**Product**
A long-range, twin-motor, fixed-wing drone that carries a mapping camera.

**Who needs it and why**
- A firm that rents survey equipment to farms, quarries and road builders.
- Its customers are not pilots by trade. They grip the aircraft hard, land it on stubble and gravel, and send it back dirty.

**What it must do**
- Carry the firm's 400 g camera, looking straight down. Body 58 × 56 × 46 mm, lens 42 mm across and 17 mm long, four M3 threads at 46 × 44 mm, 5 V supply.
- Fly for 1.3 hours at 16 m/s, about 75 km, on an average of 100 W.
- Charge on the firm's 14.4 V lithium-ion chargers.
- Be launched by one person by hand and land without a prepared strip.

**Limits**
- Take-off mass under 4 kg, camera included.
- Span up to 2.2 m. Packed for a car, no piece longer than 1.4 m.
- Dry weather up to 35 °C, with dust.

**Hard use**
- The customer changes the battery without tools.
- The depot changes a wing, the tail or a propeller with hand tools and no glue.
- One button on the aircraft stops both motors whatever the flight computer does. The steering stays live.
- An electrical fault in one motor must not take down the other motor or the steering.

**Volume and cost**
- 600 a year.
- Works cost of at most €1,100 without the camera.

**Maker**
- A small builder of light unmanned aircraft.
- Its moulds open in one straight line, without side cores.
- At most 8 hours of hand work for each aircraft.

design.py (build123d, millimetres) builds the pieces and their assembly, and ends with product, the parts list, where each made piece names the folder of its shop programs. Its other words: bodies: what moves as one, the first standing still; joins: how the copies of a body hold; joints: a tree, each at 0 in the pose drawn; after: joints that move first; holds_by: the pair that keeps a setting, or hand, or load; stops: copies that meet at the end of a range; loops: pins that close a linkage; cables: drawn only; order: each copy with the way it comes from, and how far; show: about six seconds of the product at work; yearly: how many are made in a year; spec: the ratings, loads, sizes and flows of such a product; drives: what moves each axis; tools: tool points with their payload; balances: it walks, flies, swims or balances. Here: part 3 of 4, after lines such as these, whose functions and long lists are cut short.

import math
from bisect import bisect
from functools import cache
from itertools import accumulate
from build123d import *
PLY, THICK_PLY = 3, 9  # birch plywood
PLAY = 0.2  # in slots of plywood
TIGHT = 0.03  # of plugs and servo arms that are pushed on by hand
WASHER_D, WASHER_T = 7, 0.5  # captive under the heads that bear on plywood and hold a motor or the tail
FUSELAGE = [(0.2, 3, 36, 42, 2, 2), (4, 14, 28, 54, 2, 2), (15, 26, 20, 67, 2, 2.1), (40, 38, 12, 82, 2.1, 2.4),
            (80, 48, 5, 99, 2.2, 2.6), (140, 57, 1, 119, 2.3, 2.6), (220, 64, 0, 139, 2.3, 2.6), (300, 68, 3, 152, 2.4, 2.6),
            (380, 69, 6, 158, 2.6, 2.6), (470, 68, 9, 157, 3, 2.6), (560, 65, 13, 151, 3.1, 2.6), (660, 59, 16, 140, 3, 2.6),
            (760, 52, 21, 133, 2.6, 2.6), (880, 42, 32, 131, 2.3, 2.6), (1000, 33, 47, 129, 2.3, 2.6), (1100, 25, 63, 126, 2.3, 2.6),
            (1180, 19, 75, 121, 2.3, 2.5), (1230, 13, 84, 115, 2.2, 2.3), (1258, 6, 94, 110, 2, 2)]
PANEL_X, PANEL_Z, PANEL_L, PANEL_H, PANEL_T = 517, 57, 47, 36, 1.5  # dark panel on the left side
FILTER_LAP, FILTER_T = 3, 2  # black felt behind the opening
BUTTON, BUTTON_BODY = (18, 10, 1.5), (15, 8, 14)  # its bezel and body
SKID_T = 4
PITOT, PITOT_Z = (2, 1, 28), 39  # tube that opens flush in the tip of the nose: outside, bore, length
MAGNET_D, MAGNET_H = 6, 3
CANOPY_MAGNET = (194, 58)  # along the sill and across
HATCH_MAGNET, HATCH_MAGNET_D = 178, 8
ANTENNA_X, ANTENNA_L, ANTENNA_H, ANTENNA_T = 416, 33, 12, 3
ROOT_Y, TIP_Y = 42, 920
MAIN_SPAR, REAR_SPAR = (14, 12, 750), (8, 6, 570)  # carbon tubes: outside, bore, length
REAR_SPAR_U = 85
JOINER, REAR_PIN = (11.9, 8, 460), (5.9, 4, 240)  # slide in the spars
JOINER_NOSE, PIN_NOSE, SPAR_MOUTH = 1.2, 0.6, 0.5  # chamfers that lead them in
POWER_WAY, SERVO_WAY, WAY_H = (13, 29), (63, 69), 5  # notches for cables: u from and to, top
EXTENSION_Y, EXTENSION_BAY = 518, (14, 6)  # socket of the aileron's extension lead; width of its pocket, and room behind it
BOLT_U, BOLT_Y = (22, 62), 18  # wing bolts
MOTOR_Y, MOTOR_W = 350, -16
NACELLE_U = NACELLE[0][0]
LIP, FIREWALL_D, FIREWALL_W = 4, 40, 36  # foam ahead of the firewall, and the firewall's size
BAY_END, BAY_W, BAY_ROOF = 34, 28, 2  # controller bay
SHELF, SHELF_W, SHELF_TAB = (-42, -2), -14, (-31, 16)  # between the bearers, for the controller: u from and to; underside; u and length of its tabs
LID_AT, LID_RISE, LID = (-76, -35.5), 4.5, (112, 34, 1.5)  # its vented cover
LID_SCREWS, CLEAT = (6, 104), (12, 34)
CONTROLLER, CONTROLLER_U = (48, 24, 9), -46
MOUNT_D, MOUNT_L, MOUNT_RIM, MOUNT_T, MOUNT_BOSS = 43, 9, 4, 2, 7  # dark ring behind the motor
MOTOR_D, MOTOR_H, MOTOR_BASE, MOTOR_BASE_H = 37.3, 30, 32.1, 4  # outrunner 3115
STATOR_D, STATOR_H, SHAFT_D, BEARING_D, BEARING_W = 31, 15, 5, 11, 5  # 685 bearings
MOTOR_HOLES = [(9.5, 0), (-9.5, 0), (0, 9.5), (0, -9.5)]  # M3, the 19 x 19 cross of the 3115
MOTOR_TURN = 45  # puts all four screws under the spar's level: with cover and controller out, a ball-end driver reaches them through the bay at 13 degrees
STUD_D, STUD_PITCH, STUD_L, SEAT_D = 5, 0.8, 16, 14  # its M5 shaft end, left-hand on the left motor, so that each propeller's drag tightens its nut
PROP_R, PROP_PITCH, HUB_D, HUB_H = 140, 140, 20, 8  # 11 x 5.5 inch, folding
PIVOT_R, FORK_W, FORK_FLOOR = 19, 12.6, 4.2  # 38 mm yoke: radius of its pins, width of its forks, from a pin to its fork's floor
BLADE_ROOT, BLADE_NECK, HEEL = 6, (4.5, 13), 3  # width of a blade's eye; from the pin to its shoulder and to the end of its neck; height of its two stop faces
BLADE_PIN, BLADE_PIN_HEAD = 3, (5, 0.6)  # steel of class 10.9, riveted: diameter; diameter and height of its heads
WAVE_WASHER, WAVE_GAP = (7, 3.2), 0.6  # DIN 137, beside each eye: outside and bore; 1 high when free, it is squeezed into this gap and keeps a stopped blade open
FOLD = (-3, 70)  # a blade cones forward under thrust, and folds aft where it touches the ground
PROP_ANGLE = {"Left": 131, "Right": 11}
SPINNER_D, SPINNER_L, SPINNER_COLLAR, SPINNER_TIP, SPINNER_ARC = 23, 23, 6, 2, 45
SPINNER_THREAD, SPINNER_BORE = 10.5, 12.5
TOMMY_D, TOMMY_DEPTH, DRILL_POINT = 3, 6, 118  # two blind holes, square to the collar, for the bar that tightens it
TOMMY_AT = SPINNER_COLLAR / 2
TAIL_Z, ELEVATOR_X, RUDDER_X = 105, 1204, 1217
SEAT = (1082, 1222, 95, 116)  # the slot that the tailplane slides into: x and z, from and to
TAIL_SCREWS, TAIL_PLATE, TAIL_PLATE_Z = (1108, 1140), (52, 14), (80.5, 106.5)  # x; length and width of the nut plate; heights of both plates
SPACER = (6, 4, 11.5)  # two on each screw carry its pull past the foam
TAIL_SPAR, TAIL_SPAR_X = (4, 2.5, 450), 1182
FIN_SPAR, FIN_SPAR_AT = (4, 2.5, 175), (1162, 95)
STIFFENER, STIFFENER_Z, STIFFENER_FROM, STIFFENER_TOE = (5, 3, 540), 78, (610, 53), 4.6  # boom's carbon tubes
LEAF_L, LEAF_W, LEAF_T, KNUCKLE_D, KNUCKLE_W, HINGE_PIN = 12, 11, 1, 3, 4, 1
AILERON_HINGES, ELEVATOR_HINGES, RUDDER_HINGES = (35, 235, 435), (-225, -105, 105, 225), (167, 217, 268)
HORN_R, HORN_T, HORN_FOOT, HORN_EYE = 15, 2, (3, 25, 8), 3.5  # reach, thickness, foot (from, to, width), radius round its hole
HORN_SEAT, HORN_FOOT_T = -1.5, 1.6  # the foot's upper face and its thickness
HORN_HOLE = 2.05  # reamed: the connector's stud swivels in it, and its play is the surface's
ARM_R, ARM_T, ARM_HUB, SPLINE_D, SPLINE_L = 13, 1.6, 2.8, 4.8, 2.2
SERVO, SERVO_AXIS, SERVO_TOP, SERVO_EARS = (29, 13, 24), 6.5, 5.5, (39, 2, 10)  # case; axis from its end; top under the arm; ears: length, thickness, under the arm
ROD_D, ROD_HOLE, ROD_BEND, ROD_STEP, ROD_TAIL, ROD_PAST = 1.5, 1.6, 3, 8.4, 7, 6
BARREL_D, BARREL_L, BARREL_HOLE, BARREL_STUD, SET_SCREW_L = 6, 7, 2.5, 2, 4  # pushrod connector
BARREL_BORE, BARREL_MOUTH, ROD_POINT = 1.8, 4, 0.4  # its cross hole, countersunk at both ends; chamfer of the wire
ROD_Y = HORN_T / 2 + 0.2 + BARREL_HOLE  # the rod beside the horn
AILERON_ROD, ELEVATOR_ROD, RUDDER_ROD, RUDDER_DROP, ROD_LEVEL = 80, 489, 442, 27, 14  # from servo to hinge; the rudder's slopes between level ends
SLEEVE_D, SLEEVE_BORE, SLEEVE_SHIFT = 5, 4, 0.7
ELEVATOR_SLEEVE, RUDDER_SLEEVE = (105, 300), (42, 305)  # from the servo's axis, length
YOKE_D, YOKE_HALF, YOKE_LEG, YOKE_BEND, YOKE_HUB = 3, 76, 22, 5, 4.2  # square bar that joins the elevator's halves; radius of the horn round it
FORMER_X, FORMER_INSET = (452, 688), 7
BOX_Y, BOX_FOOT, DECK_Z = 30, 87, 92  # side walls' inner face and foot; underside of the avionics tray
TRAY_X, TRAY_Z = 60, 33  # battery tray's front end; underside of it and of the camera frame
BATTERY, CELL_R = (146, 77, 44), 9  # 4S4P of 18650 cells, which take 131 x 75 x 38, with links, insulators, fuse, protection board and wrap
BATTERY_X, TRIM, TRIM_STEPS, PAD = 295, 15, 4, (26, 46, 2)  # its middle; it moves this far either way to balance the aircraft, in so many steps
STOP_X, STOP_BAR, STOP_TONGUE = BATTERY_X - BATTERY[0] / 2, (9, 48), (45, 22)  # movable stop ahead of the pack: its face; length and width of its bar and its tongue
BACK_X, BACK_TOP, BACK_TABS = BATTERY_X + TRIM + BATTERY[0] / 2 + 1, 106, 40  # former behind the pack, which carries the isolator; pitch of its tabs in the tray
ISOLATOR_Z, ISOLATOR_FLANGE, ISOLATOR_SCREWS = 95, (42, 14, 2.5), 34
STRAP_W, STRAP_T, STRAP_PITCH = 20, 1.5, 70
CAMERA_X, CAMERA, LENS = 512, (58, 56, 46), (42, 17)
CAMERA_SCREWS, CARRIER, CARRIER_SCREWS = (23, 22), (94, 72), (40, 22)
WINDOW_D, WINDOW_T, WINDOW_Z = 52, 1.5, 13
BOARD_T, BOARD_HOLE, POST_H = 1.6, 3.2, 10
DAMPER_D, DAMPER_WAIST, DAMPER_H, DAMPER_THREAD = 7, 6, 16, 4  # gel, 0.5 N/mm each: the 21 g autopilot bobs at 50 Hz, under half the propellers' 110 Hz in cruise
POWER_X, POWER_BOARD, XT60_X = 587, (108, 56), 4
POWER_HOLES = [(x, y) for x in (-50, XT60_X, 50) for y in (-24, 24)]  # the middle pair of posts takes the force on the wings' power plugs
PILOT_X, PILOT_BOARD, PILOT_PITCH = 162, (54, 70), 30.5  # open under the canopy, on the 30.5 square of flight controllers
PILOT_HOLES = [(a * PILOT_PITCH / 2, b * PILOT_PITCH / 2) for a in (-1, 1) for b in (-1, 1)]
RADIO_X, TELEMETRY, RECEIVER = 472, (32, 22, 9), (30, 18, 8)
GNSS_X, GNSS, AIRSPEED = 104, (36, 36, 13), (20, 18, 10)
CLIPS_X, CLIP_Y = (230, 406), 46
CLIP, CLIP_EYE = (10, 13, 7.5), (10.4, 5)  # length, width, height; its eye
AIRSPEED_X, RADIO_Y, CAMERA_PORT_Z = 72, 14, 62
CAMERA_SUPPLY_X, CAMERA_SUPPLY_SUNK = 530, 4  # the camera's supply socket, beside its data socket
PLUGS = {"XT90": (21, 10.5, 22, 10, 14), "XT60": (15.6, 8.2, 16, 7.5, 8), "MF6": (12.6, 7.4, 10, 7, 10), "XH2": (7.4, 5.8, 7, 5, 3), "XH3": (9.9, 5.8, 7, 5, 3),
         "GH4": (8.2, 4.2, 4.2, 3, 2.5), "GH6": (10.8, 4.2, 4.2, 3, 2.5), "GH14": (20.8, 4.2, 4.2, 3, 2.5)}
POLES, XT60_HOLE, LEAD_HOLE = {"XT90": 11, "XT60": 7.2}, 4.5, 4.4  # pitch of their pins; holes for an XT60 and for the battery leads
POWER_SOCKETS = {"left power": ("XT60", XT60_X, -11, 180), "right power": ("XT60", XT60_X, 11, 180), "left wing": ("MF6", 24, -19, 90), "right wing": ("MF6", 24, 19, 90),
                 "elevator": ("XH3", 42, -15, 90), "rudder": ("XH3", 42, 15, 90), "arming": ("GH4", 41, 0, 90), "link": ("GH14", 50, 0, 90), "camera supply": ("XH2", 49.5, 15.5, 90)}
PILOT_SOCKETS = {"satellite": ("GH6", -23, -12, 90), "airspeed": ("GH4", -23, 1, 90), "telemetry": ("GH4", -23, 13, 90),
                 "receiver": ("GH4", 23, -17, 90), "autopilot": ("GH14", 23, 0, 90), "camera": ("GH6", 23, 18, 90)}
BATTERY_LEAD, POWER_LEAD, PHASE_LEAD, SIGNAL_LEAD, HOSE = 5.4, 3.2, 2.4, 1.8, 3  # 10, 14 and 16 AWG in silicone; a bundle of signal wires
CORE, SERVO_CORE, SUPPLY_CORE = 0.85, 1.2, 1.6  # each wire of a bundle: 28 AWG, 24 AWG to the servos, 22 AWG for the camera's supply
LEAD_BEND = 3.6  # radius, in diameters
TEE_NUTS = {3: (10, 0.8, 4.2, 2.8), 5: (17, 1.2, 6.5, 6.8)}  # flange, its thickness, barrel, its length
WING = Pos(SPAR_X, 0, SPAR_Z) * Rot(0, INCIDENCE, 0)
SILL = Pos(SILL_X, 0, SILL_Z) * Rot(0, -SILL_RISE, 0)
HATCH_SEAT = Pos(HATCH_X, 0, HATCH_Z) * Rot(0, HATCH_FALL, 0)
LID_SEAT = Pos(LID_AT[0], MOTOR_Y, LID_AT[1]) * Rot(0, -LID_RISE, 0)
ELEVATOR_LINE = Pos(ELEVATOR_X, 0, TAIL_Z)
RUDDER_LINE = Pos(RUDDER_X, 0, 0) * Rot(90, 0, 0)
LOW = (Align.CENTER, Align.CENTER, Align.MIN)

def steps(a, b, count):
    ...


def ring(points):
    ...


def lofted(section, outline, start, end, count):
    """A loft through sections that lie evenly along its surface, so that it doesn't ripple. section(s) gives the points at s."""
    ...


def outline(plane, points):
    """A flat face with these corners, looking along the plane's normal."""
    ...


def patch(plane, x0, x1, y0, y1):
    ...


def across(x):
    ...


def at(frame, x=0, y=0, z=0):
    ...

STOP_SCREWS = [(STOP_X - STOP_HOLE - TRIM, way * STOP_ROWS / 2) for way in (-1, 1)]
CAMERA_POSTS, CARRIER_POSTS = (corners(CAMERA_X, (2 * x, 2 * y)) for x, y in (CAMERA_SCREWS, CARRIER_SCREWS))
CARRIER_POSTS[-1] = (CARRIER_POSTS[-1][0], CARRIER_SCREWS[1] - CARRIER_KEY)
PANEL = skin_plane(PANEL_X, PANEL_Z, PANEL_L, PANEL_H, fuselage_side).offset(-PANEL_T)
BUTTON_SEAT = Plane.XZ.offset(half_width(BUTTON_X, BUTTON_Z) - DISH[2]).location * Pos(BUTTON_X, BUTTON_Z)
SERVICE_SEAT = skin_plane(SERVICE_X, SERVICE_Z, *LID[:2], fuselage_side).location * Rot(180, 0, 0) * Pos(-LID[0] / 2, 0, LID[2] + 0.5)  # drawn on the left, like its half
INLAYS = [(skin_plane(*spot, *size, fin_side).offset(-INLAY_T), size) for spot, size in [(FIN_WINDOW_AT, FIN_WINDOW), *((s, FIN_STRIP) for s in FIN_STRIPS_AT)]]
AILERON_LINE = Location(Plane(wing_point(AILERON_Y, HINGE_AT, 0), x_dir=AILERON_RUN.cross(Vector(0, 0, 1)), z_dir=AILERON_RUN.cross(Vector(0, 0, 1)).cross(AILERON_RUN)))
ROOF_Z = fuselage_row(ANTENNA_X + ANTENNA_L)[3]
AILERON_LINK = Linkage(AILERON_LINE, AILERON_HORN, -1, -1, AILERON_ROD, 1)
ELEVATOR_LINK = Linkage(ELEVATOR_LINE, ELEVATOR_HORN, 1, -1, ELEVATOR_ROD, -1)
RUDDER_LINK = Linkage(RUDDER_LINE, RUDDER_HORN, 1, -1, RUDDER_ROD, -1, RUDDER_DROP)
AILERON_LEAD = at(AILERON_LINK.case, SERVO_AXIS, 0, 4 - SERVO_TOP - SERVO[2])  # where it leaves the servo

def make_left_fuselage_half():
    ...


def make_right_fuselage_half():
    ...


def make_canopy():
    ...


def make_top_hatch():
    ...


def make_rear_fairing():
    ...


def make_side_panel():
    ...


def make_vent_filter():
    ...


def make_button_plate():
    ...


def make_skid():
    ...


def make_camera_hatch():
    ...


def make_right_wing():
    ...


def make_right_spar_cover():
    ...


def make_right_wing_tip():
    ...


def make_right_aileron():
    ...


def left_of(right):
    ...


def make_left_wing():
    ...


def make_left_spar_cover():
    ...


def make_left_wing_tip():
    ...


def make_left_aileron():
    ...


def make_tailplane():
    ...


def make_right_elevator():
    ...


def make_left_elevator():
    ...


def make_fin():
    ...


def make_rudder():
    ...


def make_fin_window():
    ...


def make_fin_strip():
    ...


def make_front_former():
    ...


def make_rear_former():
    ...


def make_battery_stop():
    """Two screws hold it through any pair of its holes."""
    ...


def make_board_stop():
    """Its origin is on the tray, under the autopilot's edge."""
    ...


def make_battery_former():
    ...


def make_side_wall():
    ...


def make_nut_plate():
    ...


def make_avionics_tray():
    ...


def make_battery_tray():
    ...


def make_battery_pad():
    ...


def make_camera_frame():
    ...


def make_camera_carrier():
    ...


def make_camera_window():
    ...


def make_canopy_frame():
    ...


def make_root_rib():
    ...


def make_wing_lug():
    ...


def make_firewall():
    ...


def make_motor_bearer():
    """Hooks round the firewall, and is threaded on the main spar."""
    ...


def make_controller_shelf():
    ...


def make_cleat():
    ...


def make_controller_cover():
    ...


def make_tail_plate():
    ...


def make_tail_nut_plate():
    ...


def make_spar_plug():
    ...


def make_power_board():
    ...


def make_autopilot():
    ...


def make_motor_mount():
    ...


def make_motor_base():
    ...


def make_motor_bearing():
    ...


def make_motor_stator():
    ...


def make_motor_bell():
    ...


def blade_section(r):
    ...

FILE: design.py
@cache
def make_right_propeller():
    """Its yoke: the hub, with a fork for each blade."""
    with BuildPart() as yoke:
        with BuildSketch(Plane.XZ):
            with Locations((0, HUB_H / 2)):
                SlotCenterToCenter(2 * PIVOT_R, HUB_H)
                with GridLocations(2 * PIVOT_R, 0, 2, 1):
                    Circle(BLADE_PIN / 2, mode=Mode.SUBTRACT)
        extrude(amount=FORK_W / 2, both=True)
        Cylinder(HUB_D / 2, HUB_H, align=LOW)
        with PolarLocations(PIVOT_R - FORK_FLOOR, 2):
            Box(2 * HUB_H, BLADE_ROOT + WAVE_GAP, 4 * HUB_H, align=(Align.MIN, Align.CENTER, Align.CENTER), mode=Mode.SUBTRACT)
        Cylinder(STUD_D / 2 + 0.03, 4 * HUB_H, mode=Mode.SUBTRACT)
    return yoke.part


def make_left_propeller():
    return left_of(make_right_propeller())


@cache
def make_right_propeller_blade():
    shoulder, end = BLADE_NECK
    eye = Plane((PIVOT_R, -WAVE_GAP / 2, HUB_H / 2), x_dir=(1, 0, 0), z_dir=(0, -1, 0))
    with BuildPart() as blade:
        with BuildSketch(eye):
            Circle(HUB_H / 2)
            Polygon((0, -HUB_H / 2), (end, -0.5), (end, 0.5), (0, HUB_H / 2), align=None)
            for angle, side in zip(FOLD, (Align.MIN, Align.MAX)):  # a heel meets the fork's floor at each end of the fold
                with Locations(Rot(0, 0, angle)):
                    Rectangle(FORK_FLOOR, HEEL, align=(Align.MAX, side))
            Circle(BLADE_PIN / 2 + 0.03, mode=Mode.SUBTRACT)
        extrude(amount=BLADE_ROOT / 2, both=True)
        add(lofted(blade_section, ring, PIVOT_R + shoulder, PROP_R, 14))
    return blade.part


def make_left_propeller_blade():
    return left_of(make_right_propeller_blade())


def make_blade_pin():
    head, high = BLADE_PIN_HEAD
    with BuildPart() as pin:
        Cylinder(BLADE_PIN / 2, FORK_W)
        with Locations((0, 0, FORK_W / 2), Pos(0, 0, -FORK_W / 2) * Rot(180, 0, 0)):
            Cone(head / 2, head / 2 - high, high, align=LOW)
    return pin.part


def make_blade_wave_washer():
    return tube(*WAVE_WASHER, WAVE_GAP)


@cache
def make_spinner_nut():
    r, core = SPINNER_D / 2, (STUD_D - STUD_PITCH) / 2
    with BuildPart() as nut:
        with BuildSketch(Plane.XZ):
            with BuildLine():
                Polyline((SPINNER_TIP / 2, SPINNER_L), (0, SPINNER_L), (0, SPINNER_BORE), (core, SPINNER_BORE), (core, SPINNER_THREAD), (STUD_D / 2, SPINNER_THREAD),
                         (STUD_D / 2, 0), (r - 0.5, 0), (r, 0.5), (r, SPINNER_COLLAR))
                RadiusArc((r, SPINNER_COLLAR), (SPINNER_TIP / 2, SPINNER_L), -SPINNER_ARC)
            make_face()
        revolve(axis=Axis.Z)
        with PolarLocations(r - TOMMY_DEPTH, 2), Locations(Location((0, 0, TOMMY_AT), (0, -90, 0))):
            Cylinder(TOMMY_D / 2, TOMMY_DEPTH + 1, align=(Align.CENTER, Align.CENTER, Align.MAX), mode=Mode.SUBTRACT)
            Cone(TOMMY_D / 2, 0, TOMMY_D / 2 / math.tan(math.radians(DRILL_POINT / 2)), align=LOW, mode=Mode.SUBTRACT)
    return nut.part


def make_left_hand_spinner_nut():
    return left_of(make_spinner_nut())


# ---------------------------------------------------------------- hinges and linkages

def leaf(way):
    with BuildPart() as plate:
        with BuildSketch(Plane.XY.offset(-LEAF_T / 2)):
            add(patch(Plane.XY, way * (KNUCKLE_D / 2 + 0.2), way * LEAF_L, -LEAF_W / 2, LEAF_W / 2))
            with Locations((way * LEAF_L * 0.6, 0)), GridLocations(0, LEAF_W / 2, 1, 2):
                Circle(1, mode=Mode.SUBTRACT)  # keys for the glue
        extrude(amount=LEAF_T)
    return plate.part


def make_hinge_fixed_leaf():
    with BuildPart() as hinge:
        add(leaf(-1))
        Box(KNUCKLE_D / 2 + 1, LEAF_W, LEAF_T, align=(Align.MAX, Align.CENTER, Align.CENTER))
        Cylinder(KNUCKLE_D / 2, LEAF_W, rotation=(90, 0, 0))
        Box(KNUCKLE_D + 0.4, KNUCKLE_W + 0.2, 2 * KNUCKLE_D, mode=Mode.SUBTRACT)
        Cylinder(HINGE_PIN / 2, LEAF_W, rotation=(90, 0, 0))
    return hinge.part


def make_hinge_moving_leaf():
    with BuildPart() as hinge:
        add(leaf(1))
        Box(KNUCKLE_D / 2 + 1, KNUCKLE_W, LEAF_T, align=(Align.MIN, Align.CENTER, Align.CENTER))
        Cylinder(KNUCKLE_D / 2, KNUCKLE_W, rotation=(90, 0, 0))
        Cylinder(HINGE_PIN / 2 + 0.03, LEAF_W, rotation=(90, 0, 0), mode=Mode.SUBTRACT)
    return hinge.part


def make_horn():
    start, end, width = HORN_FOOT
    with BuildPart() as horn:
        with BuildSketch(Plane.XZ):
            Polygon((start, HORN_SEAT - 1), (-HORN_EYE + 0.3, 1.4 - HORN_R), (HORN_EYE - 1, -HORN_R - 2.4), (end - 2, HORN_SEAT - 1), align=None)
            with Locations((0, -HORN_R)):
                Circle(HORN_EYE)
                Circle(HORN_HOLE / 2, mode=Mode.SUBTRACT)
        extrude(amount=HORN_T / 2, both=True)
        with BuildSketch(Plane.XZ):
            add(patch(Plane.XY, start, end, HORN_SEAT - HORN_FOOT_T, HORN_SEAT))
        extrude(amount=width / 2, both=True, taper=0.5)
    return horn.part


def make_elevator_horn():
    with BuildPart() as horn:
        with BuildSketch():
            with Locations((0, -HORN_R / 2)):
                SlotCenterToCenter(HORN_R, 2 * HORN_EYE, rotation=90)
            Circle(YOKE_HUB)
            with Locations((0, -YOKE_D / 2)):  # a fork, pushed onto the square joiner's straight middle; solder fills the play
                Rectangle(YOKE_D + PLAY, 2 * YOKE_HUB, align=(Align.CENTER, Align.MIN), mode=Mode.SUBTRACT)
            with Locations((0, -HORN_R)):
                Circle(HORN_HOLE / 2, mode=Mode.SUBTRACT)
        extrude(amount=HORN_T)
    return horn.part


def wire(points, section, radius, point=0):
    with BuildPart() as bent:
        with BuildLine() as path:
            FilletPolyline(*points, radius=radius)
        with BuildSketch(Plane(points[0], z_dir=Vector(points[1]) - Vector(points[0]))):
            add(section)
        sweep(path=path.line)
        if point:
            chamfer(bent.faces().filter_by(GeomType.PLANE).edges(), point)
    return bent.part


def pushrod_corners(link):
    """From the Z-bend in the servo's arm to the end in the connector."""
    step = ROD_STEP / 2
    slope = [(ROD_LEVEL, 0, step), (link.length - ROD_LEVEL, 0, step + link.drop)] if link.drop else []
    return [(-ROD_TAIL, 0, -step), (0, 0, -step), (0, 0, step), *slope, (link.length + ROD_PAST, 0, step + link.drop)]


def make_aileron_pushrod():
    return wire(pushrod_corners(AILERON_LINK), Circle(ROD_D / 2), ROD_BEND, ROD_POINT)


def make_elevator_pushrod():
    return wire(pushrod_corners(ELEVATOR_LINK), Circle(ROD_D / 2), ROD_BEND, ROD_POINT)


def make_rudder_pushrod():
    return wire(pushrod_corners(RUDDER_LINK), Circle(ROD_D / 2), ROD_BEND, ROD_POINT)


YOKE = [(YOKE_LEG, -YOKE_HALF, 0), (0, -YOKE_HALF, 0), (0, YOKE_HALF, 0), (YOKE_LEG, YOKE_HALF, 0)]


def make_elevator_joiner():
    return wire(YOKE, Rectangle(YOKE_D, YOKE_D), YOKE_BEND)


def tube(d, bore, length, nose=0, mouth=0):
    """nose: chamfer outside, at both ends; mouth: chamfer inside, at z = 0."""
    with BuildPart() as piece:
        Cylinder(d / 2, length, align=LOW)
        if nose:
            chamfer(piece.edges().filter_by(GeomType.CIRCLE), nose)
        Cylinder(bore / 2, length, align=LOW, mode=Mode.SUBTRACT)
        if mouth:
            chamfer(piece.edges().group_by(Axis.Z)[0].sort_by(SortBy.RADIUS)[0], mouth)
    return piece.part


def make_elevator_sleeve():
    return tube(SLEEVE_D, SLEEVE_BORE, ELEVATOR_SLEEVE[1])


def make_rudder_sleeve():
    return tube(SLEEVE_D, SLEEVE_BORE, RUDDER_SLEEVE[1])


def make_tail_spacer():
    return tube(*SPACER)


def make_pitot_tube():
    return tube(*PITOT)


def make_rod_connector():
    with BuildPart() as connector:
        with Locations((0, 0, -BARREL_HOLE)):
            Cylinder(BARREL_D / 2, BARREL_L, align=LOW)
            Cylinder(BARREL_STUD / 2, HORN_T + 2.6, align=(Align.CENTER, Align.CENTER, Align.MAX))
        Cylinder(1.5, BARREL_L, align=LOW, mode=Mode.SUBTRACT)
        middle, sink = Pos(0, 0, (BARREL_BORE - ROD_D) / 2), (BARREL_MOUTH - BARREL_BORE) / 2  # the set screw holds the wire against the hole's side
        with Locations(middle * Rot(0, 90, 0), middle * Rot(0, -90, 0)):
            Cylinder(BARREL_BORE / 2, BARREL_D, align=LOW, mode=Mode.SUBTRACT)
            with Locations((0, 0, BARREL_D / 2 - sink)):
                Cone(BARREL_BORE / 2, BARREL_MOUTH / 2 + 1, sink + 1, align=LOW, mode=Mode.SUBTRACT)
    return connector.part


def make_servo_case():
    middle = SERVO_AXIS - SERVO[0] / 2
    with BuildPart() as case:
        with BuildSketch(Plane.XY.offset(-SERVO_TOP)):
            with Locations((middle, 0)):
                RectangleRounded(SERVO[0], SERVO[1], 1)
        extrude(amount=-SERVO[2])
        with BuildSketch(Plane.XY.offset(-SERVO_EARS[2])):
            with Locations((middle, 0)):
                RectangleRounded(SERVO_EARS[0], SERVO[1], 1)
                with GridLocations((SERVO_EARS[0] + SERVO[0]) / 2, 0, 2, 1):
                    Circle(1, mode=Mode.SUBTRACT)
        extrude(amount=-SERVO_EARS[1])
        with BuildSketch(Plane.XY.offset(-SERVO_TOP)):  # gear covers
            Circle(SERVO[1] / 2 - 0.5)
            with Locations((-SERVO[1] / 2, 0)):
                Circle(3)
        extrude(amount=2.5)
        with Locations((0, 0, -SERVO_TOP - 2)):
            Cylinder(SPLINE_D / 2 + 0.05, 5, align=LOW, mode=Mode.SUBTRACT)
    return case.part


def spline(d):
    with BuildSketch() as section:
        RegularPolygon(d / 2, 12)
    return section.sketch


def make_servo_shaft():
    with BuildPart() as shaft:
        with Locations((0, 0, -SERVO_TOP - 1.9)):
            Cylinder(SPLINE_D / 2, SERVO_TOP + 1.9 - ARM_HUB, align=LOW)
        extrude(Pos(0, 0, -ARM_HUB) * spline(SPLINE_D), amount=SPLINE_L)
    return shaft.part


def make_servo_arm():
    with BuildPart() as arm:
        with Locations((0, 0, -ARM_HUB)):
            Cylinder(3.6, ARM_HUB + ARM_T / 2, align=LOW)
        with BuildSketch(Plane.XY.offset(-ARM_T / 2)):
            Polygon((0, -2.8), (ARM_R, -2.2), (ARM_R, 2.2), (0, 2.8), align=None)
            with Locations((ARM_R, 0)):
                Circle(2.2)
            with Locations((ARM_R, 0), (ARM_R - 4, 0)):
                Circle(ROD_HOLE / 2, mode=Mode.SUBTRACT)
        extrude(amount=ARM_T)
        Cylinder(1.8, ARM_T / 2 + 1, align=LOW)  # its screw
        extrude(Pos(0, 0, -ARM_HUB) * spline(SPLINE_D - TIGHT), amount=SPLINE_L, mode=Mode.SUBTRACT)
    return arm.part


# ---------------------------------------------------------------- other bought parts

def case(size, radius=2):
    with BuildPart() as unit:
        with BuildSketch():
            RectangleRounded(size[0], size[1], radius)
        extrude(amount=size[2])
        chamfer(unit.edges().group_by(Axis.Z)[-1], 0.6)
    return unit.part


def make_battery():
    with BuildPart() as pack:
        with BuildSketch(Plane.YZ):
            with Locations((0, BATTERY[2] / 2)):
                RectangleRounded(BATTERY[1], BATTERY[2], CELL_R)
        extrude(amount=BATTERY[0] / 2, both=True)
        chamfer(pack.edges().group_by(Axis.X)[0] + pack.edges().group_by(Axis.X)[-1], 1)
    return pack.part


def make_battery_strap():
    high = PLY + PAD[2] + BATTERY[2]
    with BuildPart() as strap:
        with BuildSketch(Plane.YZ):
            for more, mode in ((STRAP_T, Mode.ADD), (0, Mode.SUBTRACT)):
                with Locations((0, high / 2)):
                    RectangleRounded(BATTERY[1] + 2 * more, high + 2 * more, CELL_R + more, mode=mode)
                with Locations((0, -more)):
                    Rectangle(BATTERY[1] + 2 * more, high / 2, align=(Align.CENTER, Align.MIN), mode=mode)
        extrude(amount=STRAP_W / 2, both=True)
    return strap.part


def make_camera():
    with BuildPart() as camera:
        add(case(CAMERA, 3))
        Cylinder(LENS[0] / 2, LENS[1], align=(Align.CENTER, Align.CENTER, Align.MAX))
        with Locations((0, 0, -LENS[1])):
            Cone(LENS[0] / 2 - 4, LENS[0] / 4, 3, align=LOW, mode=Mode.SUBTRACT)
        with GridLocations(2 * CAMERA_SCREWS[0], 2 * CAMERA_SCREWS[1], 2, 2):
            Cylinder(1.5, 7, align=LOW, mode=Mode.SUBTRACT)
        inside = Pos(-CAMERA_X, 0, -TRAY_Z)
        extrude(inside * CAMERA_SUPPLY * plug_outline("XH2", 0.4), amount=CAMERA_SUPPLY_SUNK, mode=Mode.SUBTRACT)
        add([inside * CAMERA_PORT * socket("GH6"), inside * CAMERA_SUPPLY * socket("XH2")])
    return camera.part


def make_antenna():
    """A blade on the deck, in the plane of symmetry."""
    with BuildPart() as antenna:
        with BuildSketch(Plane.XZ):
            with BuildLine():
                Polyline((ANTENNA_L, ANTENNA_H), (ANTENNA_L, -5), (0, -5), (0, 0))
                RadiusArc((0, 0), (ANTENNA_L, ANTENNA_H), 60)
            make_face()
        extrude(amount=ANTENNA_T / 2, both=True)
    return antenna.part


def make_arming_button():
    with BuildPart() as button:
        with BuildSketch():
            RectangleRounded(BUTTON[0], BUTTON[1], 3)
        extrude(amount=BUTTON[2])
        Box(*BUTTON_BODY, align=(Align.CENTER, Align.CENTER, Align.MAX))
    return button.part


def make_cable_clip():
    with BuildPart() as clip:
        with BuildSketch(Plane.YZ):
            with Locations((0, CLIP[2] / 2)):
                Rectangle(CLIP[1], CLIP[2])
                SlotOverall(*CLIP_EYE, mode=Mode.SUBTRACT)
                Rectangle(3, CLIP[2], align=(Align.CENTER, Align.MIN), mode=Mode.SUBTRACT)
        extrude(amount=CLIP[0] / 2, both=True)
    return clip.part


def plug_outline(kind, inset):
    """Keyed by two cut corners, at the minus end of an XT60 or XT90."""
    length, width = PLUGS[kind][0] / 2 - inset, PLUGS[kind][1] / 2 - inset
    key = width / 2
    return outline(Plane.XY, [(length, -width), (key - length, -width), (-length, key - width), (-length, width - key), (key - length, width), (length, width)])


def socket(kind):
    _, _, height, depth, _ = PLUGS[kind]
    with BuildPart() as housing:
        extrude(plug_outline(kind, 0), amount=height)
        extrude(Pos(0, 0, height) * plug_outline(kind, 0.8), amount=-depth, mode=Mode.SUBTRACT)
    return housing.part


def make_isolator_socket():
    with BuildPart() as housing:
        add(socket("XT90"))
        with BuildSketch(Plane.XY.offset(PLUGS["XT90"][2] - PLY)):
            RectangleRounded(*ISOLATOR_FLANGE[:2], 3)
            add(plug_outline("XT90", 0.4), mode=Mode.SUBTRACT)
            with GridLocations(ISOLATOR_SCREWS, 0, 2, 1):
                Circle(BOARD_HOLE / 2, mode=Mode.SUBTRACT)
        extrude(amount=-ISOLATOR_FLANGE[2])
    return housing.part


def plug(kind):
    _, _, height, depth, grip = PLUGS[kind]
    with BuildPart() as housing:
        extrude(Pos(0, 0, height) * plug_outline(kind, 0), amount=grip)
        extrude(Pos(0, 0, height) * plug_outline(kind, 0.8 - TIGHT / 2), amount=0.3 - depth)
    return housing.part


def tee_nut(m):
    flange, sheet, barrel, length = TEE_NUTS[m]
    with BuildPart() as nut:
        Cylinder(flange / 2, sheet, align=LOW)
        with PolarLocations(flange / 2, 4):  # where the prongs are struck out
            Cylinder(flange / 8, sheet, align=LOW, mode=Mode.SUBTRACT)
        Cylinder(barrel / 2, length, align=(Align.CENTER, Align.CENTER, Align.MAX))
        Cylinder(m / 2, 4 * length, mode=Mode.SUBTRACT)
    return nut.part


def screw(d, length, head, high):
    with BuildPart() as piece:
        Cylinder(head / 2, high, align=LOW)
        chamfer(piece.edges().sort_by(Axis.Z)[-1], high / 10)
        Cylinder(d / 2, length, align=(Align.CENTER, Align.CENTER, Align.MAX))
        chamfer(piece.edges().sort_by(Axis.Z)[0], d / 8)
        with BuildSketch(Plane.XY.offset(high)):
            RegularPolygon(d * 0.42, 6, major_radius=False)
        extrude(amount=-high * 0.55, mode=Mode.SUBTRACT)
    return piece.part


def cap_screw(length):
    return screw(3, length, 5.5, 3)


def washer_screw(length):
    with BuildPart() as piece:
        Cylinder(WASHER_D / 2, WASHER_T, align=LOW)
        with Locations((0, 0, WASHER_T)):
            add(cap_screw(length))
    return piece.part


def make_set_screw():
    with BuildPart() as piece:
        Cylinder(1.5, SET_SCREW_L, align=(Align.CENTER, Align.CENTER, Align.MAX))
        chamfer(piece.edges().sort_by(Axis.Z)[0], 0.5)
        with BuildSketch():
            RegularPolygon(0.75, 6, major_radius=False)
        extrude(amount=-2, mode=Mode.SUBTRACT)
    return piece.part


def hexagon(flats, height, bore):
    with BuildPart() as piece:
        with BuildSketch():
            RegularPolygon(flats / 2, 6, major_radius=False)
            Circle(bore / 2, mode=Mode.SUBTRACT)
        extrude(amount=height)
    return piece.part


def magnet(d):
    with BuildPart() as disc:
        Cylinder(d / 2, MAGNET_H, align=LOW)
        chamfer(disc.edges().filter_by(GeomType.CIRCLE), 0.15)
    return disc.part


def make_damper():
    with BuildPart() as damper:
        Cylinder(DAMPER_WAIST / 2, DAMPER_H, align=LOW)
        with Locations((0, 0, 0), (0, 0, DAMPER_H - DAMPER_THREAD)):
            Cylinder(DAMPER_D / 2, DAMPER_THREAD, align=LOW)
            Cylinder(1.5, DAMPER_THREAD, align=LOW, mode=Mode.SUBTRACT)
    return damper.part


def make_cover_screw():
    with BuildPart() as piece:
        with BuildSketch(Plane.XZ):
            Polygon((0, -6), (1.15, -6), (1.5, -5.64), (1.5, 0), (2.85, 0), (2.85, 0.25), (2.6, 0.66), (2, 1.25), (1.2, 1.65), (0, 1.65), align=None)
        revolve(axis=Axis.Z)
        with BuildSketch(Plane.XY.offset(1.65)):
            RegularPolygon(1, 6, major_radius=False)
        extrude(amount=-1.1, mode=Mode.SUBTRACT)
    return piece.part


# ---------------------------------------------------------------- where the pieces sit

def left(place):
    """The same place on the left side, for a piece that is symmetric about its own XZ plane."""
    origin, x_dir, z_dir = (Vector(v.X, -v.Y, v.Z) for v in (place.position, place.x_axis.direction, place.z_axis.direction))
    return Location(Plane(origin, x_dir=x_dir, z_dir=z_dir))


def both(*places):
    return [*map(left, places), *places]


def linked(part):
    """The places of that part of the linkages: left aileron, right aileron, elevator, rudder."""
    return [*both(WING * getattr(AILERON_LINK, part)), getattr(ELEVATOR_LINK, part), getattr(RUDDER_LINK, part)]


OVER, SPANWISE = Rot(180, 0, 0), Rot(-90, 0, 0)
TRAY_TOP, DECK_TOP, TAIL_MIDDLE = TRAY_Z + PLY, DECK_Z + PLY, sum(TAIL_SCREWS) / 2
MOTORS = both(WING * Location(Plane((NACELLE_U - MOUNT_L, MOTOR_Y, MOTOR_W), x_dir=(0, 0, 1), z_dir=(-1, 0, 0))))
TURNED = [p * Rot(0, 0, MOTOR_TURN) for p in MOTORS]
PROPELLERS = [p * Pos(0, 0, MOTOR_H) * Rot(0, 0, 90 - angle) for p, angle in zip(MOTORS, PROP_ANGLE.values())]
BLADES = [p * Rot(0, 0, turn) for p in PROPELLERS for turn in (0, 180)]  # left outer, left inner, right outer, right inner
PIVOTS = [p * Pos(PIVOT_R, 0, HUB_H / 2) for p in BLADES]
FIREWALL_DEPTH = MOUNT_L + LIP + PLY
BEARERS_Y = [way * MOTOR_Y + y for way in (-1, 1) for y in (-BAY_W / 2, BAY_W / 2 + PLY)]
LIDS = [*both(WING * LID_SEAT), left(SERVICE_SEAT)]
HINGES = [*both(*[WING * AILERON_LINE * Pos(0, y, 0) for y in AILERON_HINGES]), *[ELEVATOR_LINE * Pos(0, y, 0) for y in ELEVATOR_HINGES], *[RUDDER_LINE * Pos(0, z, 0) for z in RUDDER_HINGES]]
BOLTS = [WING * Pos(u, y, 0) for u in BOLT_U for y in (-BOLT_Y, BOLT_Y)]
POWER_PLACE, PILOT_PLACE = Pos(POWER_X, 0, DECK_TOP + POST_H), Pos(PILOT_X, 0, TRAY_TOP + DAMPER_H)
POWER_POSTS, PILOT_POSTS = [Pos(POWER_X + x, y, DECK_TOP) for x, y in POWER_HOLES], [Pos(PILOT_X + x, y, TRAY_TOP) for x, y in PILOT_HOLES]
BOARD_STOPS = [Pos(PILOT_X + x, 0, TRAY_TOP) * Rot(0, 0, math.copysign(90, y)) * Pos(PILOT_BOARD[1] / 2, PLY / 2, 0) * Rot(90, 0, 0) for x, y in PILOT_HOLES]

ISOLATOR_POSTS = [Pos(BACK_X, way * ISOLATOR_SCREWS / 2, ISOLATOR_Z) * Rot(0, -90, 0) for way in (-1, 1)]
BLIND_NUTS = [*[Pos(x, y, TRAY_TOP) for x, y in CARRIER_POSTS], *[Pos(x, 0, TAIL_PLATE_Z[1] + PLY) for x in TAIL_SCREWS], *[p * Pos(s, 0, PLY) for p in LIDS for s in LID_SCREWS], *ISOLATOR_POSTS,
              *[Pos(x, y, TRAY_Z) * OVER for x, y in STOP_SCREWS]]
STRAPS_X = (BATTERY_X - STRAP_PITCH / 2, BATTERY_X + STRAP_PITCH / 2)
PITOT_PLACE = Location((FUSELAGE[0][0], 0, PITOT_Z), (0, 90, 0))
ARMING = BUTTON_SEAT * Pos(0, 0, PANEL_T)
SOCKETS = {name: (kind, place * Pos(x, y, BOARD_T) * Rot(0, 0, turn))
           for place, sockets in ((POWER_PLACE, POWER_SOCKETS), (PILOT_PLACE, PILOT_SOCKETS)) for name, (kind, x, y, turn) in sockets.items()}
SOCKETS["battery"] = ("XT90", Location(Plane((BACK_X + PLUGS["XT90"][2], 0, ISOLATOR_Z), x_dir=(0, -1, 0), z_dir=(-1, 0, 0))))
SOCKETS["left aileron"], SOCKETS["right aileron"] = (("XH3", p) for p in both(WING * Pos(sum(SERVO_WAY) / 2, EXTENSION_Y, AILERON_LEAD.Z) * SPANWISE))
CAMERA_PORT = Pos(CAMERA_X, CAMERA[1] / 2, CAMERA_PORT_Z) * SPANWISE  # both sockets are part of the camera
CAMERA_SUPPLY = Pos(CAMERA_SUPPLY_X, CAMERA[1] / 2 - CAMERA_SUPPLY_SUNK, CAMERA_PORT_Z) * SPANWISE


def sockets(kind):
    return [place for k, place in SOCKETS.values() if k == kind]


if __name__ == "__main__":
    assembly = Compound(children=[
        Location() * make_left_fuselage_half(),  # Left fuselage half-1
        Location() * make_right_fuselage_half(),  # Right fuselage half-1
        SILL * make_canopy(),  # Canopy-1
        SILL * make_canopy_frame(),  # Canopy frame-1
        HATCH_SEAT * make_top_hatch(),  # Top hatch-1
        *[p * Pos(0, 0, z) * magnet(MAGNET_D) for p in both(SILL * Pos(*CANOPY_MAGNET)) for z in (-MAGNET_H, 0)],  # Magnet
        *[HATCH_SEAT * Pos(HATCH_MAGNET, 0, z) * magnet(HATCH_MAGNET_D) for z in (-MAGNET_H, 0)],  # Hatch magnet
        Location() * make_rear_fairing(),  # Rear fairing-1
        PANEL.location * make_side_panel(),  # Side panel-1
        PANEL.offset(-FILTER_T).location * make_vent_filter(),  # Vent filter-1
        BUTTON_SEAT * make_button_plate(),  # Button plate-1
        ARMING * make_arming_button(),  # Arming button-1
        Plane.XZ.offset(-SKID_T / 2).location * make_skid(),  # Skid-1
        Pos(ANTENNA_X, 0, ROOF_Z) * make_antenna(),  # Antenna-1
        PITOT_PLACE * make_pitot_tube(),  # Pitot tube-1
        *[p * tube(*STIFFENER) for p in both(Pos(*STIFFENER_FROM, STIFFENER_Z) * Rot(0, 0, -STIFFENER_TOE) * Rot(0, 90, 0))],  # Boom stiffener

        across(FORMER_X[0]).location * make_front_former(),  # Front former-1
        across(FORMER_X[1]).location * make_rear_former(),  # Rear former-1
        *[Plane.XZ.offset(y).location * make_side_wall() for y in (BOX_Y, -BOX_Y - PLY)],  # Side wall
        *[WING * Pos(u, 0, -PLY - THICK_PLY) * Rot(0, 0, 90) * make_nut_plate() for u in BOLT_U],  # Nut plate
        *[p * Pos(0, 0, -PLY - THICK_PLY) * OVER * tee_nut(5) for p in BOLTS],  # Wing blind nut
        *[p * screw(5, 12, 8.5, 5) for p in BOLTS],  # Wing bolt
        WING * Pos(0, -JOINER[2] / 2, 0) * SPANWISE * tube(*JOINER, nose=JOINER_NOSE),  # Wing joiner-1
        WING * Pos(REAR_SPAR_U, -REAR_PIN[2] / 2, 0) * SPANWISE * tube(*REAR_PIN, nose=PIN_NOSE),  # Rear pin-1

        Pos(0, 0, DECK_Z) * make_avionics_tray(),  # Avionics tray-1
        *[p * hexagon(5.5, POST_H, 3) for p in POWER_POSTS],  # Standoff
        *[p * make_damper() for p in PILOT_POSTS],  # Damper
        *[p * make_board_stop() for p in BOARD_STOPS],  # Board stop
        *[p * Pos(0, 0, -PLY) * OVER * cap_screw(6) for p in POWER_POSTS + PILOT_POSTS],  # Tray screw
        POWER_PLACE * make_power_board(),  # Power board-1
        PILOT_PLACE * make_autopilot(),  # Autopilot-1
        *[p * Pos(x, y, BOARD_T) * cap_screw(5) for p, holes in ((POWER_PLACE, POWER_HOLES), (PILOT_PLACE, PILOT_HOLES)) for x, y in holes],  # Board screw
        *[p * socket("XT60") for p in sockets("XT60")],  # XT60 socket
        *[p * socket("MF6") for p in sockets("MF6")],  # MF6 socket
        *[p * socket("XH2") for p in sockets("XH2")],  # XH2 socket
        *[p * socket("XH3") for p in sockets("XH3")],  # XH3 socket
        *[p * socket("GH4") for p in sockets("GH4")],  # GH4 socket
        *[p * socket("GH6") for p in sockets("GH6")],  # GH6 socket
        *[p * socket("GH14") for p in sockets("GH14")],  # GH14 socket
        *[p * plug("XT60") for p in sockets("XT60")],  # XT60 plug
        *[p * plug("MF6") for p in sockets("MF6")],  # MF6 plug
        *[p * plug("XH2") for p in (*sockets("XH2"), CAMERA_SUPPLY)],  # XH2 plug
        *[p * plug("XH3") for p in sockets("XH3")],  # XH3 plug
        *[p * plug("GH4") for p in sockets("GH4")],  # GH4 plug
        *[p * plug("GH6") for p in (*sockets("GH6"), CAMERA_PORT)],  # GH6 plug
        *[p * plug("GH14") for p in sockets("GH14")],  # GH14 plug
        Pos(RADIO_X, RADIO_Y, DECK_TOP) * case(TELEMETRY),  # Telemetry radio-1
        Pos(RADIO_X, -RADIO_Y, DECK_TOP) * case(RECEIVER),  # Control receiver-1

        Pos(0, 0, TRAY_Z) * make_battery_tray(),  # Battery tray-1
        Pos(STOP_X, 0, TRAY_TOP) * make_battery_stop(),  # Battery stop-1
        *[Pos(x, y, TRAY_TOP + THICK_PLY) * washer_screw(16) for x, y in STOP_SCREWS],  # Stop screw
        across(BACK_X).location * make_battery_former(),  # Battery former-1
        SOCKETS["battery"][1] * make_isolator_socket(),  # XT90 socket-1
        SOCKETS["battery"][1] * plug("XT90"),  # XT90 plug-1
        *[p * Pos(0, 0, -PLY - ISOLATOR_FLANGE[2]) * OVER * cap_screw(6) for p in ISOLATOR_POSTS],  # Isolator screw
        *[Pos(x, 0, TRAY_TOP) * make_battery_pad() for x in STRAPS_X],  # Battery pad
        Pos(BATTERY_X, 0, TRAY_TOP + PAD[2]) * make_battery(),  # Battery-1
        *[Pos(x, 0, TRAY_Z) * make_battery_strap() for x in STRAPS_X],  # Battery strap
        *[Pos(x, y, TRAY_TOP) * make_cable_clip() for x in CLIPS_X for y in (-CLIP_Y, CLIP_Y)],  # Cable clip
        Pos(GNSS_X, 0, TRAY_TOP) * case(GNSS, 6),  # Satellite receiver-1
        Pos(AIRSPEED_X, 0, TRAY_TOP) * case(AIRSPEED),  # Airspeed sensor-1

        Pos(0, 0, TRAY_Z) * make_camera_frame(),  # Camera frame-1
        *[p * tee_nut(3) for p in BLIND_NUTS],  # Blind nut
        Pos(CAMERA_X, 0, TRAY_Z - PLY) * make_camera_carrier(),  # Camera carrier-1
        Pos(CAMERA_X, 0, TRAY_Z) * make_camera(),  # Camera-1
        *[Pos(x, y, TRAY_Z - PLY) * OVER * cap_screw(8) for x, y in CAMERA_POSTS + CARRIER_POSTS],  # Camera screw
        Location() * make_camera_hatch(),  # Camera hatch-1
        Pos(CAMERA_X, 0, WINDOW_Z) * make_camera_window(),  # Camera window-1

        WING * make_left_wing(),  # Left wing-1
        WING * make_right_wing(),  # Right wing-1
        WING * make_left_spar_cover(),  # Left spar cover-1
        WING * make_right_spar_cover(),  # Right spar cover-1
        WING * make_left_wing_tip(),  # Left wing tip-1
        WING * make_right_wing_tip(),  # Right wing tip-1
        WING * make_left_aileron(),  # Left aileron-1
        WING * make_right_aileron(),  # Right aileron-1
        *[p * tube(*MAIN_SPAR, mouth=SPAR_MOUTH) for p in both(WING * Pos(0, ROOT_Y - PLY, 0) * SPANWISE)],  # Main spar
        *[p * tube(*REAR_SPAR, mouth=SPAR_MOUTH) for p in both(WING * Pos(REAR_SPAR_U, ROOT_Y - PLY, 0) * SPANWISE)],  # Rear spar
        *[p * make_spar_plug() for p in both(WING * Pos(0, JOINER[2] / 2 + PLAY, 0) * SPANWISE)],  # Spar plug
        *[WING * Plane.XZ.offset(y).location * make_root_rib() for y in (ROOT_Y - PLY, -ROOT_Y)],  # Root rib
        *[p * make_wing_lug() for p in both(WING * Pos(sum(BOLT_U) / 2, 0, -PLY) * Rot(0, 0, 90))],  # Wing lug

        *[p * Pos(0, 0, -FIREWALL_DEPTH) * make_firewall() for p in MOTORS],  # Firewall
        *[WING * Plane.XZ.offset(-y).location * make_motor_bearer() for y in BEARERS_Y],  # Motor bearer
        *[p * make_controller_shelf() for p in both(WING * Pos(0, MOTOR_Y, SHELF_W))],  # Controller shelf
        *[p * make_motor_mount() for p in TURNED],  # Motor mount
        *[p * Pos(x, y, -FIREWALL_DEPTH) * OVER * washer_screw(20) for p in TURNED for x, y in MOTOR_HOLES],  # Motor screw
        *[p * make_motor_base() for p in TURNED],  # Motor base
        *[p * Pos(0, 0, z) * make_motor_bearing() for p in MOTORS for z in (0, MOTOR_H - 3 - BEARING_W)],  # Motor bearing
        *[p * make_motor_stator() for p in MOTORS],  # Motor stator
        *[p * make_motor_bell() for p in MOTORS],  # Motor bell
        PROPELLERS[0] * make_left_propeller(),  # Left propeller-1
        PROPELLERS[1] * make_right_propeller(),  # Right propeller-1
        *[p * make_left_propeller_blade() for p in BLADES[:2]],  # Left propeller blade
        *[p * make_right_propeller_blade() for p in BLADES[2:]],  # Right propeller blade
        *[p * SPANWISE * make_blade_pin() for p in PIVOTS],  # Blade pin
        *[p * Rot(90 * hand, 0, 0) * Pos(0, 0, (BLADE_ROOT - WAVE_GAP) / 2) * make_blade_wave_washer() for p, hand in zip(PIVOTS, (1, 1, -1, -1))],  # Blade wave washer
        MOTORS[0] * Pos(0, 0, MOTOR_H + HUB_H) * make_left_hand_spinner_nut(),  # Left-hand spinner nut-1
        MOTORS[1] * Pos(0, 0, MOTOR_H + HUB_H) * make_spinner_nut(),  # Spinner nut-1
        *[p * case(CONTROLLER) for p in both(WING * Pos(CONTROLLER_U + CONTROLLER[0] / 2, MOTOR_Y, SHELF_W) * OVER)],  # Speed controller
        *[p * Pos(s, 0, 0) * make_cleat() for p in LIDS for s in LID_SCREWS],  # Cleat
        *[p * Pos(0, 0, -LID[2]) * make_controller_cover() for p in LIDS[:2]],  # Controller cover
        LIDS[2] * Pos(0, 0, -LID[2]) * make_controller_cover(),  # Servo cover-1
        *[p * Pos(s, 0, -LID[2]) * OVER * make_cover_screw() for p in LIDS for s in LID_SCREWS],  # Cover screw

        Location() * make_tailplane(),  # Tailplane-1
        Location() * make_left_elevator(),  # Left elevator-1
        Location() * make_right_elevator(),  # Right elevator-1
        Location() * make_fin(),  # Fin-1
        Location() * make_rudder(),  # Rudder-1
        INLAYS[0][0].location * make_fin_window(),  # Fin window-1
        *[plane.location * make_fin_strip() for plane, _ in INLAYS[1:]],  # Fin strip
        Pos(TAIL_SPAR_X, -TAIL_SPAR[2] / 2, TAIL_Z) * SPANWISE * tube(*TAIL_SPAR),  # Tail spar-1
        Pos(FIN_SPAR_AT[0], 0, FIN_SPAR_AT[1]) * tube(*FIN_SPAR),  # Fin spar-1
        Pos(0, 0, TAIL_PLATE_Z[0]) * make_tail_plate(),  # Tail plate-1
        Pos(TAIL_MIDDLE, 0, TAIL_PLATE_Z[1]) * make_tail_nut_plate(),  # Tail nut plate-1
        *[Pos(x, 0, TAIL_PLATE_Z[0]) * OVER * washer_screw(30) for x in TAIL_SCREWS],  # Tail screw
        *[Pos(x, 0, z) * make_tail_spacer() for z in (SEAT[2] - SPACER[2], SEAT[2]) for x in TAIL_SCREWS],  # Tail spacer

        *[p * make_hinge_fixed_leaf() for p in HINGES],  # Fixed hinge leaf
        *[p * make_hinge_moving_leaf() for p in HINGES],  # Moving hinge leaf
        *[p * make_servo_case() for p in linked("case")],  # Servo
        *[p * make_servo_shaft() for p in linked("arm")],  # Servo shaft
        *[p * make_servo_arm() for p in linked("arm")],  # Servo arm
        *[p * make_aileron_pushrod() for p in linked("rod")[:2]],  # Aileron pushrod
        ELEVATOR_LINK.rod * make_elevator_pushrod(),  # Elevator pushrod-1
        RUDDER_LINK.rod * make_rudder_pushrod(),  # Rudder pushrod-1
        ELEVATOR_LINK.sleeve(ELEVATOR_SLEEVE[0]) * make_elevator_sleeve(),  # Elevator sleeve-1
        RUDDER_LINK.sleeve(RUDDER_SLEEVE[0]) * make_rudder_sleeve(),  # Rudder sleeve-1
        *[p * make_horn() for p in (*linked("horn")[:2], RUDDER_LINK.horn)],  # Horn
        ELEVATOR_LINE * make_elevator_joiner(),  # Elevator joiner-1
        ELEVATOR_LINK.horn * Rot(90, 0, 0) * Pos(0, 0, -HORN_T / 2) * make_elevator_horn(),  # Elevator horn-1
        *[p * make_rod_connector() for p in linked("barrel")],  # Rod connector
        *[p * Pos(0, 0, ROD_D / 2 + SET_SCREW_L) * make_set_screw() for p in linked("barrel")],  # Set screw
        *[p * Pos(0, 0, -ROD_Y - HORN_T / 2 - PLAY) * OVER * hexagon(4, 1.6, BARREL_STUD) for p in linked("barrel")],  # Connector nut
    ])


# ---------------------------------------------------------------- the product

WHITE, DARK, BLACK = "white plastic", "#3b4452 plastic", "black plastic"
SIDES = ("Left", "Right")
SURFACES = ("left aileron", "right aileron", "elevator", "rudder")
THROWS = ([-20, 15], [-20, 15], [-20, 20], [-25, 25])  # trailing edge down or to the right is positive
RODS = ("Aileron pushrod-1", "Aileron pushrod-2", "Elevator pushrod-1", "Rudder pushrod-1")
HORNS = ("Horn-1", "Horn-2", "Elevator horn-1", "Horn-3")
HINGE_SETS = ((1, 3), (4, 6), (7, 10), (11, 13))
HALVES = ("Left fuselage half-1", "Right fuselage half-1")
MOTOR = "brushless outrunner motor 3115, 900 KV, 14.4 V 400 W, 45 A in bursts, shaft M5, one right-hand and one left-hand"
CAMERA_PLUGS = [f"{kind} plug-{len(sockets(kind)) + 1}" for kind in ("GH6", "XH2")]
SPINNERS = ("Left-hand spinner nut-1", "Spinner nut-1")
PROPELLER = "folding propeller 11 x 5.5 inch, bore 5, 38 mm yoke, hinges with 0.1 to 0.3 N m of friction, one right-hand and one left-hand"
# each blade: its name, its copy, its propeller, and the turn of that which points it at the ground
FOLDS = [(f"{side.lower()} {which} blade", f"{side} propeller blade-{k + 1}", f"{side.lower()} propeller", sense * (PROP_ANGLE[side] + 180 * k + 90) % 360)
         for side, sense in zip(SIDES, (-1, 1)) for k, which in enumerate(("outer", "inner"))]
HOBBY_SERVO = "hobby servo 17 g, digital, metal gears, 6 V 0.3 N m"
NYLON_HINGE = "pinned nylon hinge 11 x 24"
PLUG_NAMES = {"XT90": ("XT90 {} 90 A, anti-spark, for a panel", "yellow plastic", 7.5), "XT60": ("XT60 {} 60 A", "yellow plastic", 3.5), "MF6": ("Micro-Fit 3.0 {}, latched, 6 poles 5 A", BLACK, 1),
              "XH2": ("JST XH {}, 2 poles 3 A", WHITE, 0.2), "XH3": ("JST XH {}, 3 poles 3 A", WHITE, 0.3),
              "GH4": ("JST GH {}, 4 poles 1 A", WHITE, 0.15), "GH6": ("JST GH {}, 6 poles 1 A", WHITE, 0.2), "GH14": ("JST GH {}, 14 poles 1 A", WHITE, 0.35)}
SERVO_WIRES, THROTTLE_WIRES, SUPPLY_WIRES = ("red", "brown", "orange"), ("white", "black"), ("red", "black")
DATA_WIRES = ("red", "black", "grey")
UP, DOWN, FORE, AFT, PORT, STARBOARD = [0, 0, 1], [0, 0, -1], [-1, 0, 0], [1, 0, 0], [0, -1, 0], [0, 1, 0]


def xyz(vector):
    return [round(v, 4) for v in vector]


def way(place, x=0, y=0, z=0):
    return xyz(at(place, x, y, z) - place.position)


def copies(name, first, last):
    return [f"{name}-{n}" for n in range(first, last + 1)]


def made(material, finish, *names, **more):
    return {name: {"folder": name.lower().replace(" ", "_").replace("-", "_"), "material": material, "finish": finish, **more} for name in names}


def bought(name, material, finish, grams, *threads, **more):
    return {"bought": name, "material": material, "finish": finish, "grams": grams, **({"threads": list(threads)} if threads else {}), **more}


def thread(male, d, start, end, x=0, y=0):
    return {"male": male, "d": d, "pitch": {2: 0.4, 3: 0.5, 5: 0.8}[d], "from": [x, y, start], "to": [x, y, end]}


def carbon(d, bore, length, ends=""):
    return bought(f"carbon fibre tube {d} x {bore} x {length}{ends}", "carbon fibre", BLACK, round(1.55e-3 * math.pi / 4 * (d * d - bore * bore) * length, 1))


def connector(name, part):
    """The copy that is the socket or the plug of that name."""
    kind = SOCKETS[name][0]
    return f"{kind} {part}-{[n for n in SOCKETS if SOCKETS[n][0] == kind].index(name) + 1}"


def joined(how, hosts, *names):
    return [[name, host, how] for host in ([hosts] if isinstance(hosts, str) else hosts) for name in names]


def put(names, source=None, travel=40, **more):
    return {"put": [names] if isinstance(names, str) else names, **({"from": source, "travel": travel} if source else {}), **more}


def group(name, *steps):
    return {"group": name, "steps": list(steps)}


def hinge_steps(first, last, source):
    return [put([f"Fixed hinge leaf-{n}", f"Moving hinge leaf-{n}"], source, 30) for n in range(first, last + 1)]


def connector_steps(n):
    barrel = linked("barrel")[n - 1]
    return [put(f"Rod connector-{n}", way(barrel, z=1), 15), put(f"Connector nut-{n}", way(barrel, z=-1), 10)]


def set_screw_step(n):
    return put(f"Set screw-{n}", way(linked("barrel")[n - 1], z=1), 20)


def hooked(n):
    """The servo's arm is worked over the wire's Z-bend."""
    return [put(RODS[n - 1]), put(f"Servo arm-{n}", along=RODS[n - 1])]


def servo_step(n):
    return put([f"Servo-{n}", f"Servo shaft-{n}"], way(linked("arm")[n - 1], z=-1), 10)


def cover_steps(n, cover, source):
    return [*[put(f"@cleat {k}", source, 20) for k in (2 * n - 1, 2 * n)], put(cover, source, 20), put(copies("Cover screw", 2 * n - 1, 2 * n), way(LIDS[n - 1], z=-1), 20)]


def cleat_groups(n):
    return [group(f"cleat {k}", put(f"Cleat-{k}"), put(f"Blind nut-{6 + k}", way(LIDS[n - 1], z=1), 15)) for k in (2 * n - 1, 2 * n)]


def yoke_parts(n, side):
    return [f"{side} propeller-1", *copies("Blade pin", 2 * n - 1, 2 * n), *copies("Blade wave washer", 2 * n - 1, 2 * n)]


def wing_joins(n, side):
    wing, cover, bearers = f"{side} wing-1", f"{side} spar cover-1", copies("Motor bearer", 2 * n - 1, 2 * n)
    return [*joined("glue", wing, cover, f"{side} wing tip-1", f"Main spar-{n}", f"Rear spar-{n}", f"Root rib-{n}", f"Wing lug-{n}", f"Firewall-{n}", *bearers,
                    f"Cleat-{2 * n - 1}", *copies("Fixed hinge leaf", *HINGE_SETS[n - 1])),
            *joined("glue", bearers, f"Firewall-{n}", f"Main spar-{n}", f"Controller shelf-{n}", f"Cleat-{2 * n - 1}"),
            *joined("glue", cover, f"Cleat-{2 * n}"), *joined("glue", f"Main spar-{n}", f"Spar plug-{n}", f"Root rib-{n}"), *joined("glue", f"Root rib-{n}", f"Wing lug-{n}", f"Rear spar-{n}"),
            *joined("glue", f"{side} aileron-1", f"Horn-{n}", *copies("Moving hinge leaf", *HINGE_SETS[n - 1]))]


def wing_steps(n, side):
    out, inward = (PORT, STARBOARD) if side == "Left" else (STARBOARD, PORT)
    under, line, motor = way(WING, z=-1), linked("horn")[n - 1], MOTORS[n - 1]
    aileron = f"{side.lower()} aileron"
    return [*cleat_groups(n),
            group(f"{side} horn", put(f"Horn-{n}"), *connector_steps(n)),
            group(f"{side} linkage", *hooked(n), servo_step(n), put(f"@{side} horn", way(linked("rod")[n - 1], x=1), 15), set_screw_step(n)),
            group(f"{side} motor", put([f"Motor base-{n}", f"Motor stator-{n}", *copies("Motor bearing", 2 * n - 1, 2 * n), f"Motor bell-{n}"]), put(f"Motor mount-{n}", way(motor, z=-1), 20)),
            group(f"{side} power unit", put(f"Firewall-{n}"), put(f"Motor bearer-{2 * n - 1}", PORT, 20), put(f"Motor bearer-{2 * n}", STARBOARD, 20), put(f"@{side} motor", way(motor, z=1), 20),
                  put(copies("Motor screw", 4 * n - 3, 4 * n), way(motor, z=-1), 30), put(f"Controller shelf-{n}", under, 30), put(f"Speed controller-{n}", under, 30)),
            # the plug and the bearers go on from the outer end, so that no glue gets where the joiner slides
            group(f"{side} main spar", put(f"Main spar-{n}"), put(f"Spar plug-{n}", out, 570), put(f"@{side} power unit", out, 480)),
            # the controller's leads and the aileron's extension lead are laid in the open wing, before lug and cover close their ways; controller and servo unplug from them
            group(f"{side} wing", put(f"{side} wing-1"), put(f"@{side} main spar", under, 70), put([f"Rear spar-{n}", connector(aileron, "socket")], under, 60), put(f"Wing lug-{n}", under, 60),
                  put(f"{side} spar cover-1", under, 70), put(f"Root rib-{n}", inward, 50), put(f"{side} wing tip-1", out), *hinge_steps(*HINGE_SETS[n - 1], way(line, z=-1)),
                  put(f"{side} aileron-1", way(line, z=1), 30), put(f"@{side} linkage", way(line, z=-1)), put(connector(aileron, "plug"), path=[[6 * v for v in out], way(WING, z=-30)]),
                  *cover_steps(n, f"Controller cover-{n}", way(LIDS[n - 1], z=-1))),
            put(f"@{side} wing", out, 400)]


def course(d, corners):
    """Points along straight runs with a bend at each corner, each with its direction and a normal that doesn't twist."""
    points = [Vector(p) for p in corners]
    runs = [(b - a).normalized() for a, b in zip(points, points[1:])]
    normal = Plane(points[0], z_dir=runs[0]).x_dir
    through = [(points[0], runs[0], normal)]
    for corner, a, b in zip(points[1:], runs, runs[1:]):
        reach = LEAD_BEND * d * math.tan(math.radians(a.get_angle(b)) / 2)
        through.append((corner - a * reach, a, normal))
        normal = normal - (a + b) * (normal.dot(b) / (1 + a.dot(b)))
        through.append((corner + b * reach, b, normal))
    return [*through, (points[-1], runs[-1], normal)]


def cable(d, colour, through):
    return {"d": d, "finish": f"{colour} rubber", "through": [["airframe", xyz(p), xyz(run)] for p, run, *_ in through]}


def lead(d, colour, *corners):
    return cable(d, colour, course(d, corners))


def bundle(colours, *corners):
    """Thin wires side by side along one course."""
    core = {SERVO_WIRES: SERVO_CORE, SUPPLY_WIRES: SUPPLY_CORE}.get(colours, CORE)
    radius, through = core / 2 / math.sin(math.pi / len(colours)), course(SIGNAL_LEAD, corners)
    return [cable(core, colour, [(p + (normal * math.cos(turn) + run.cross(normal) * math.sin(turn)) * radius, run) for p, run, normal in through])
            for colour, turn in zip(colours, steps(0, 2 * math.pi, len(colours)))]


def tail_of(name, out, pole=0):
    """The corner that far out of a plug, and the lead's end in it; pole: 1 towards its flat end (plus), -1 towards its cut corners (minus)."""
    kind, place = SOCKETS[name]
    return [at(place, pole * POLES.get(kind, PLUGS[kind][0] / 2) / 2, 0, PLUGS[kind][2] + PLUGS[kind][4] + more) for more in (out, 0)]
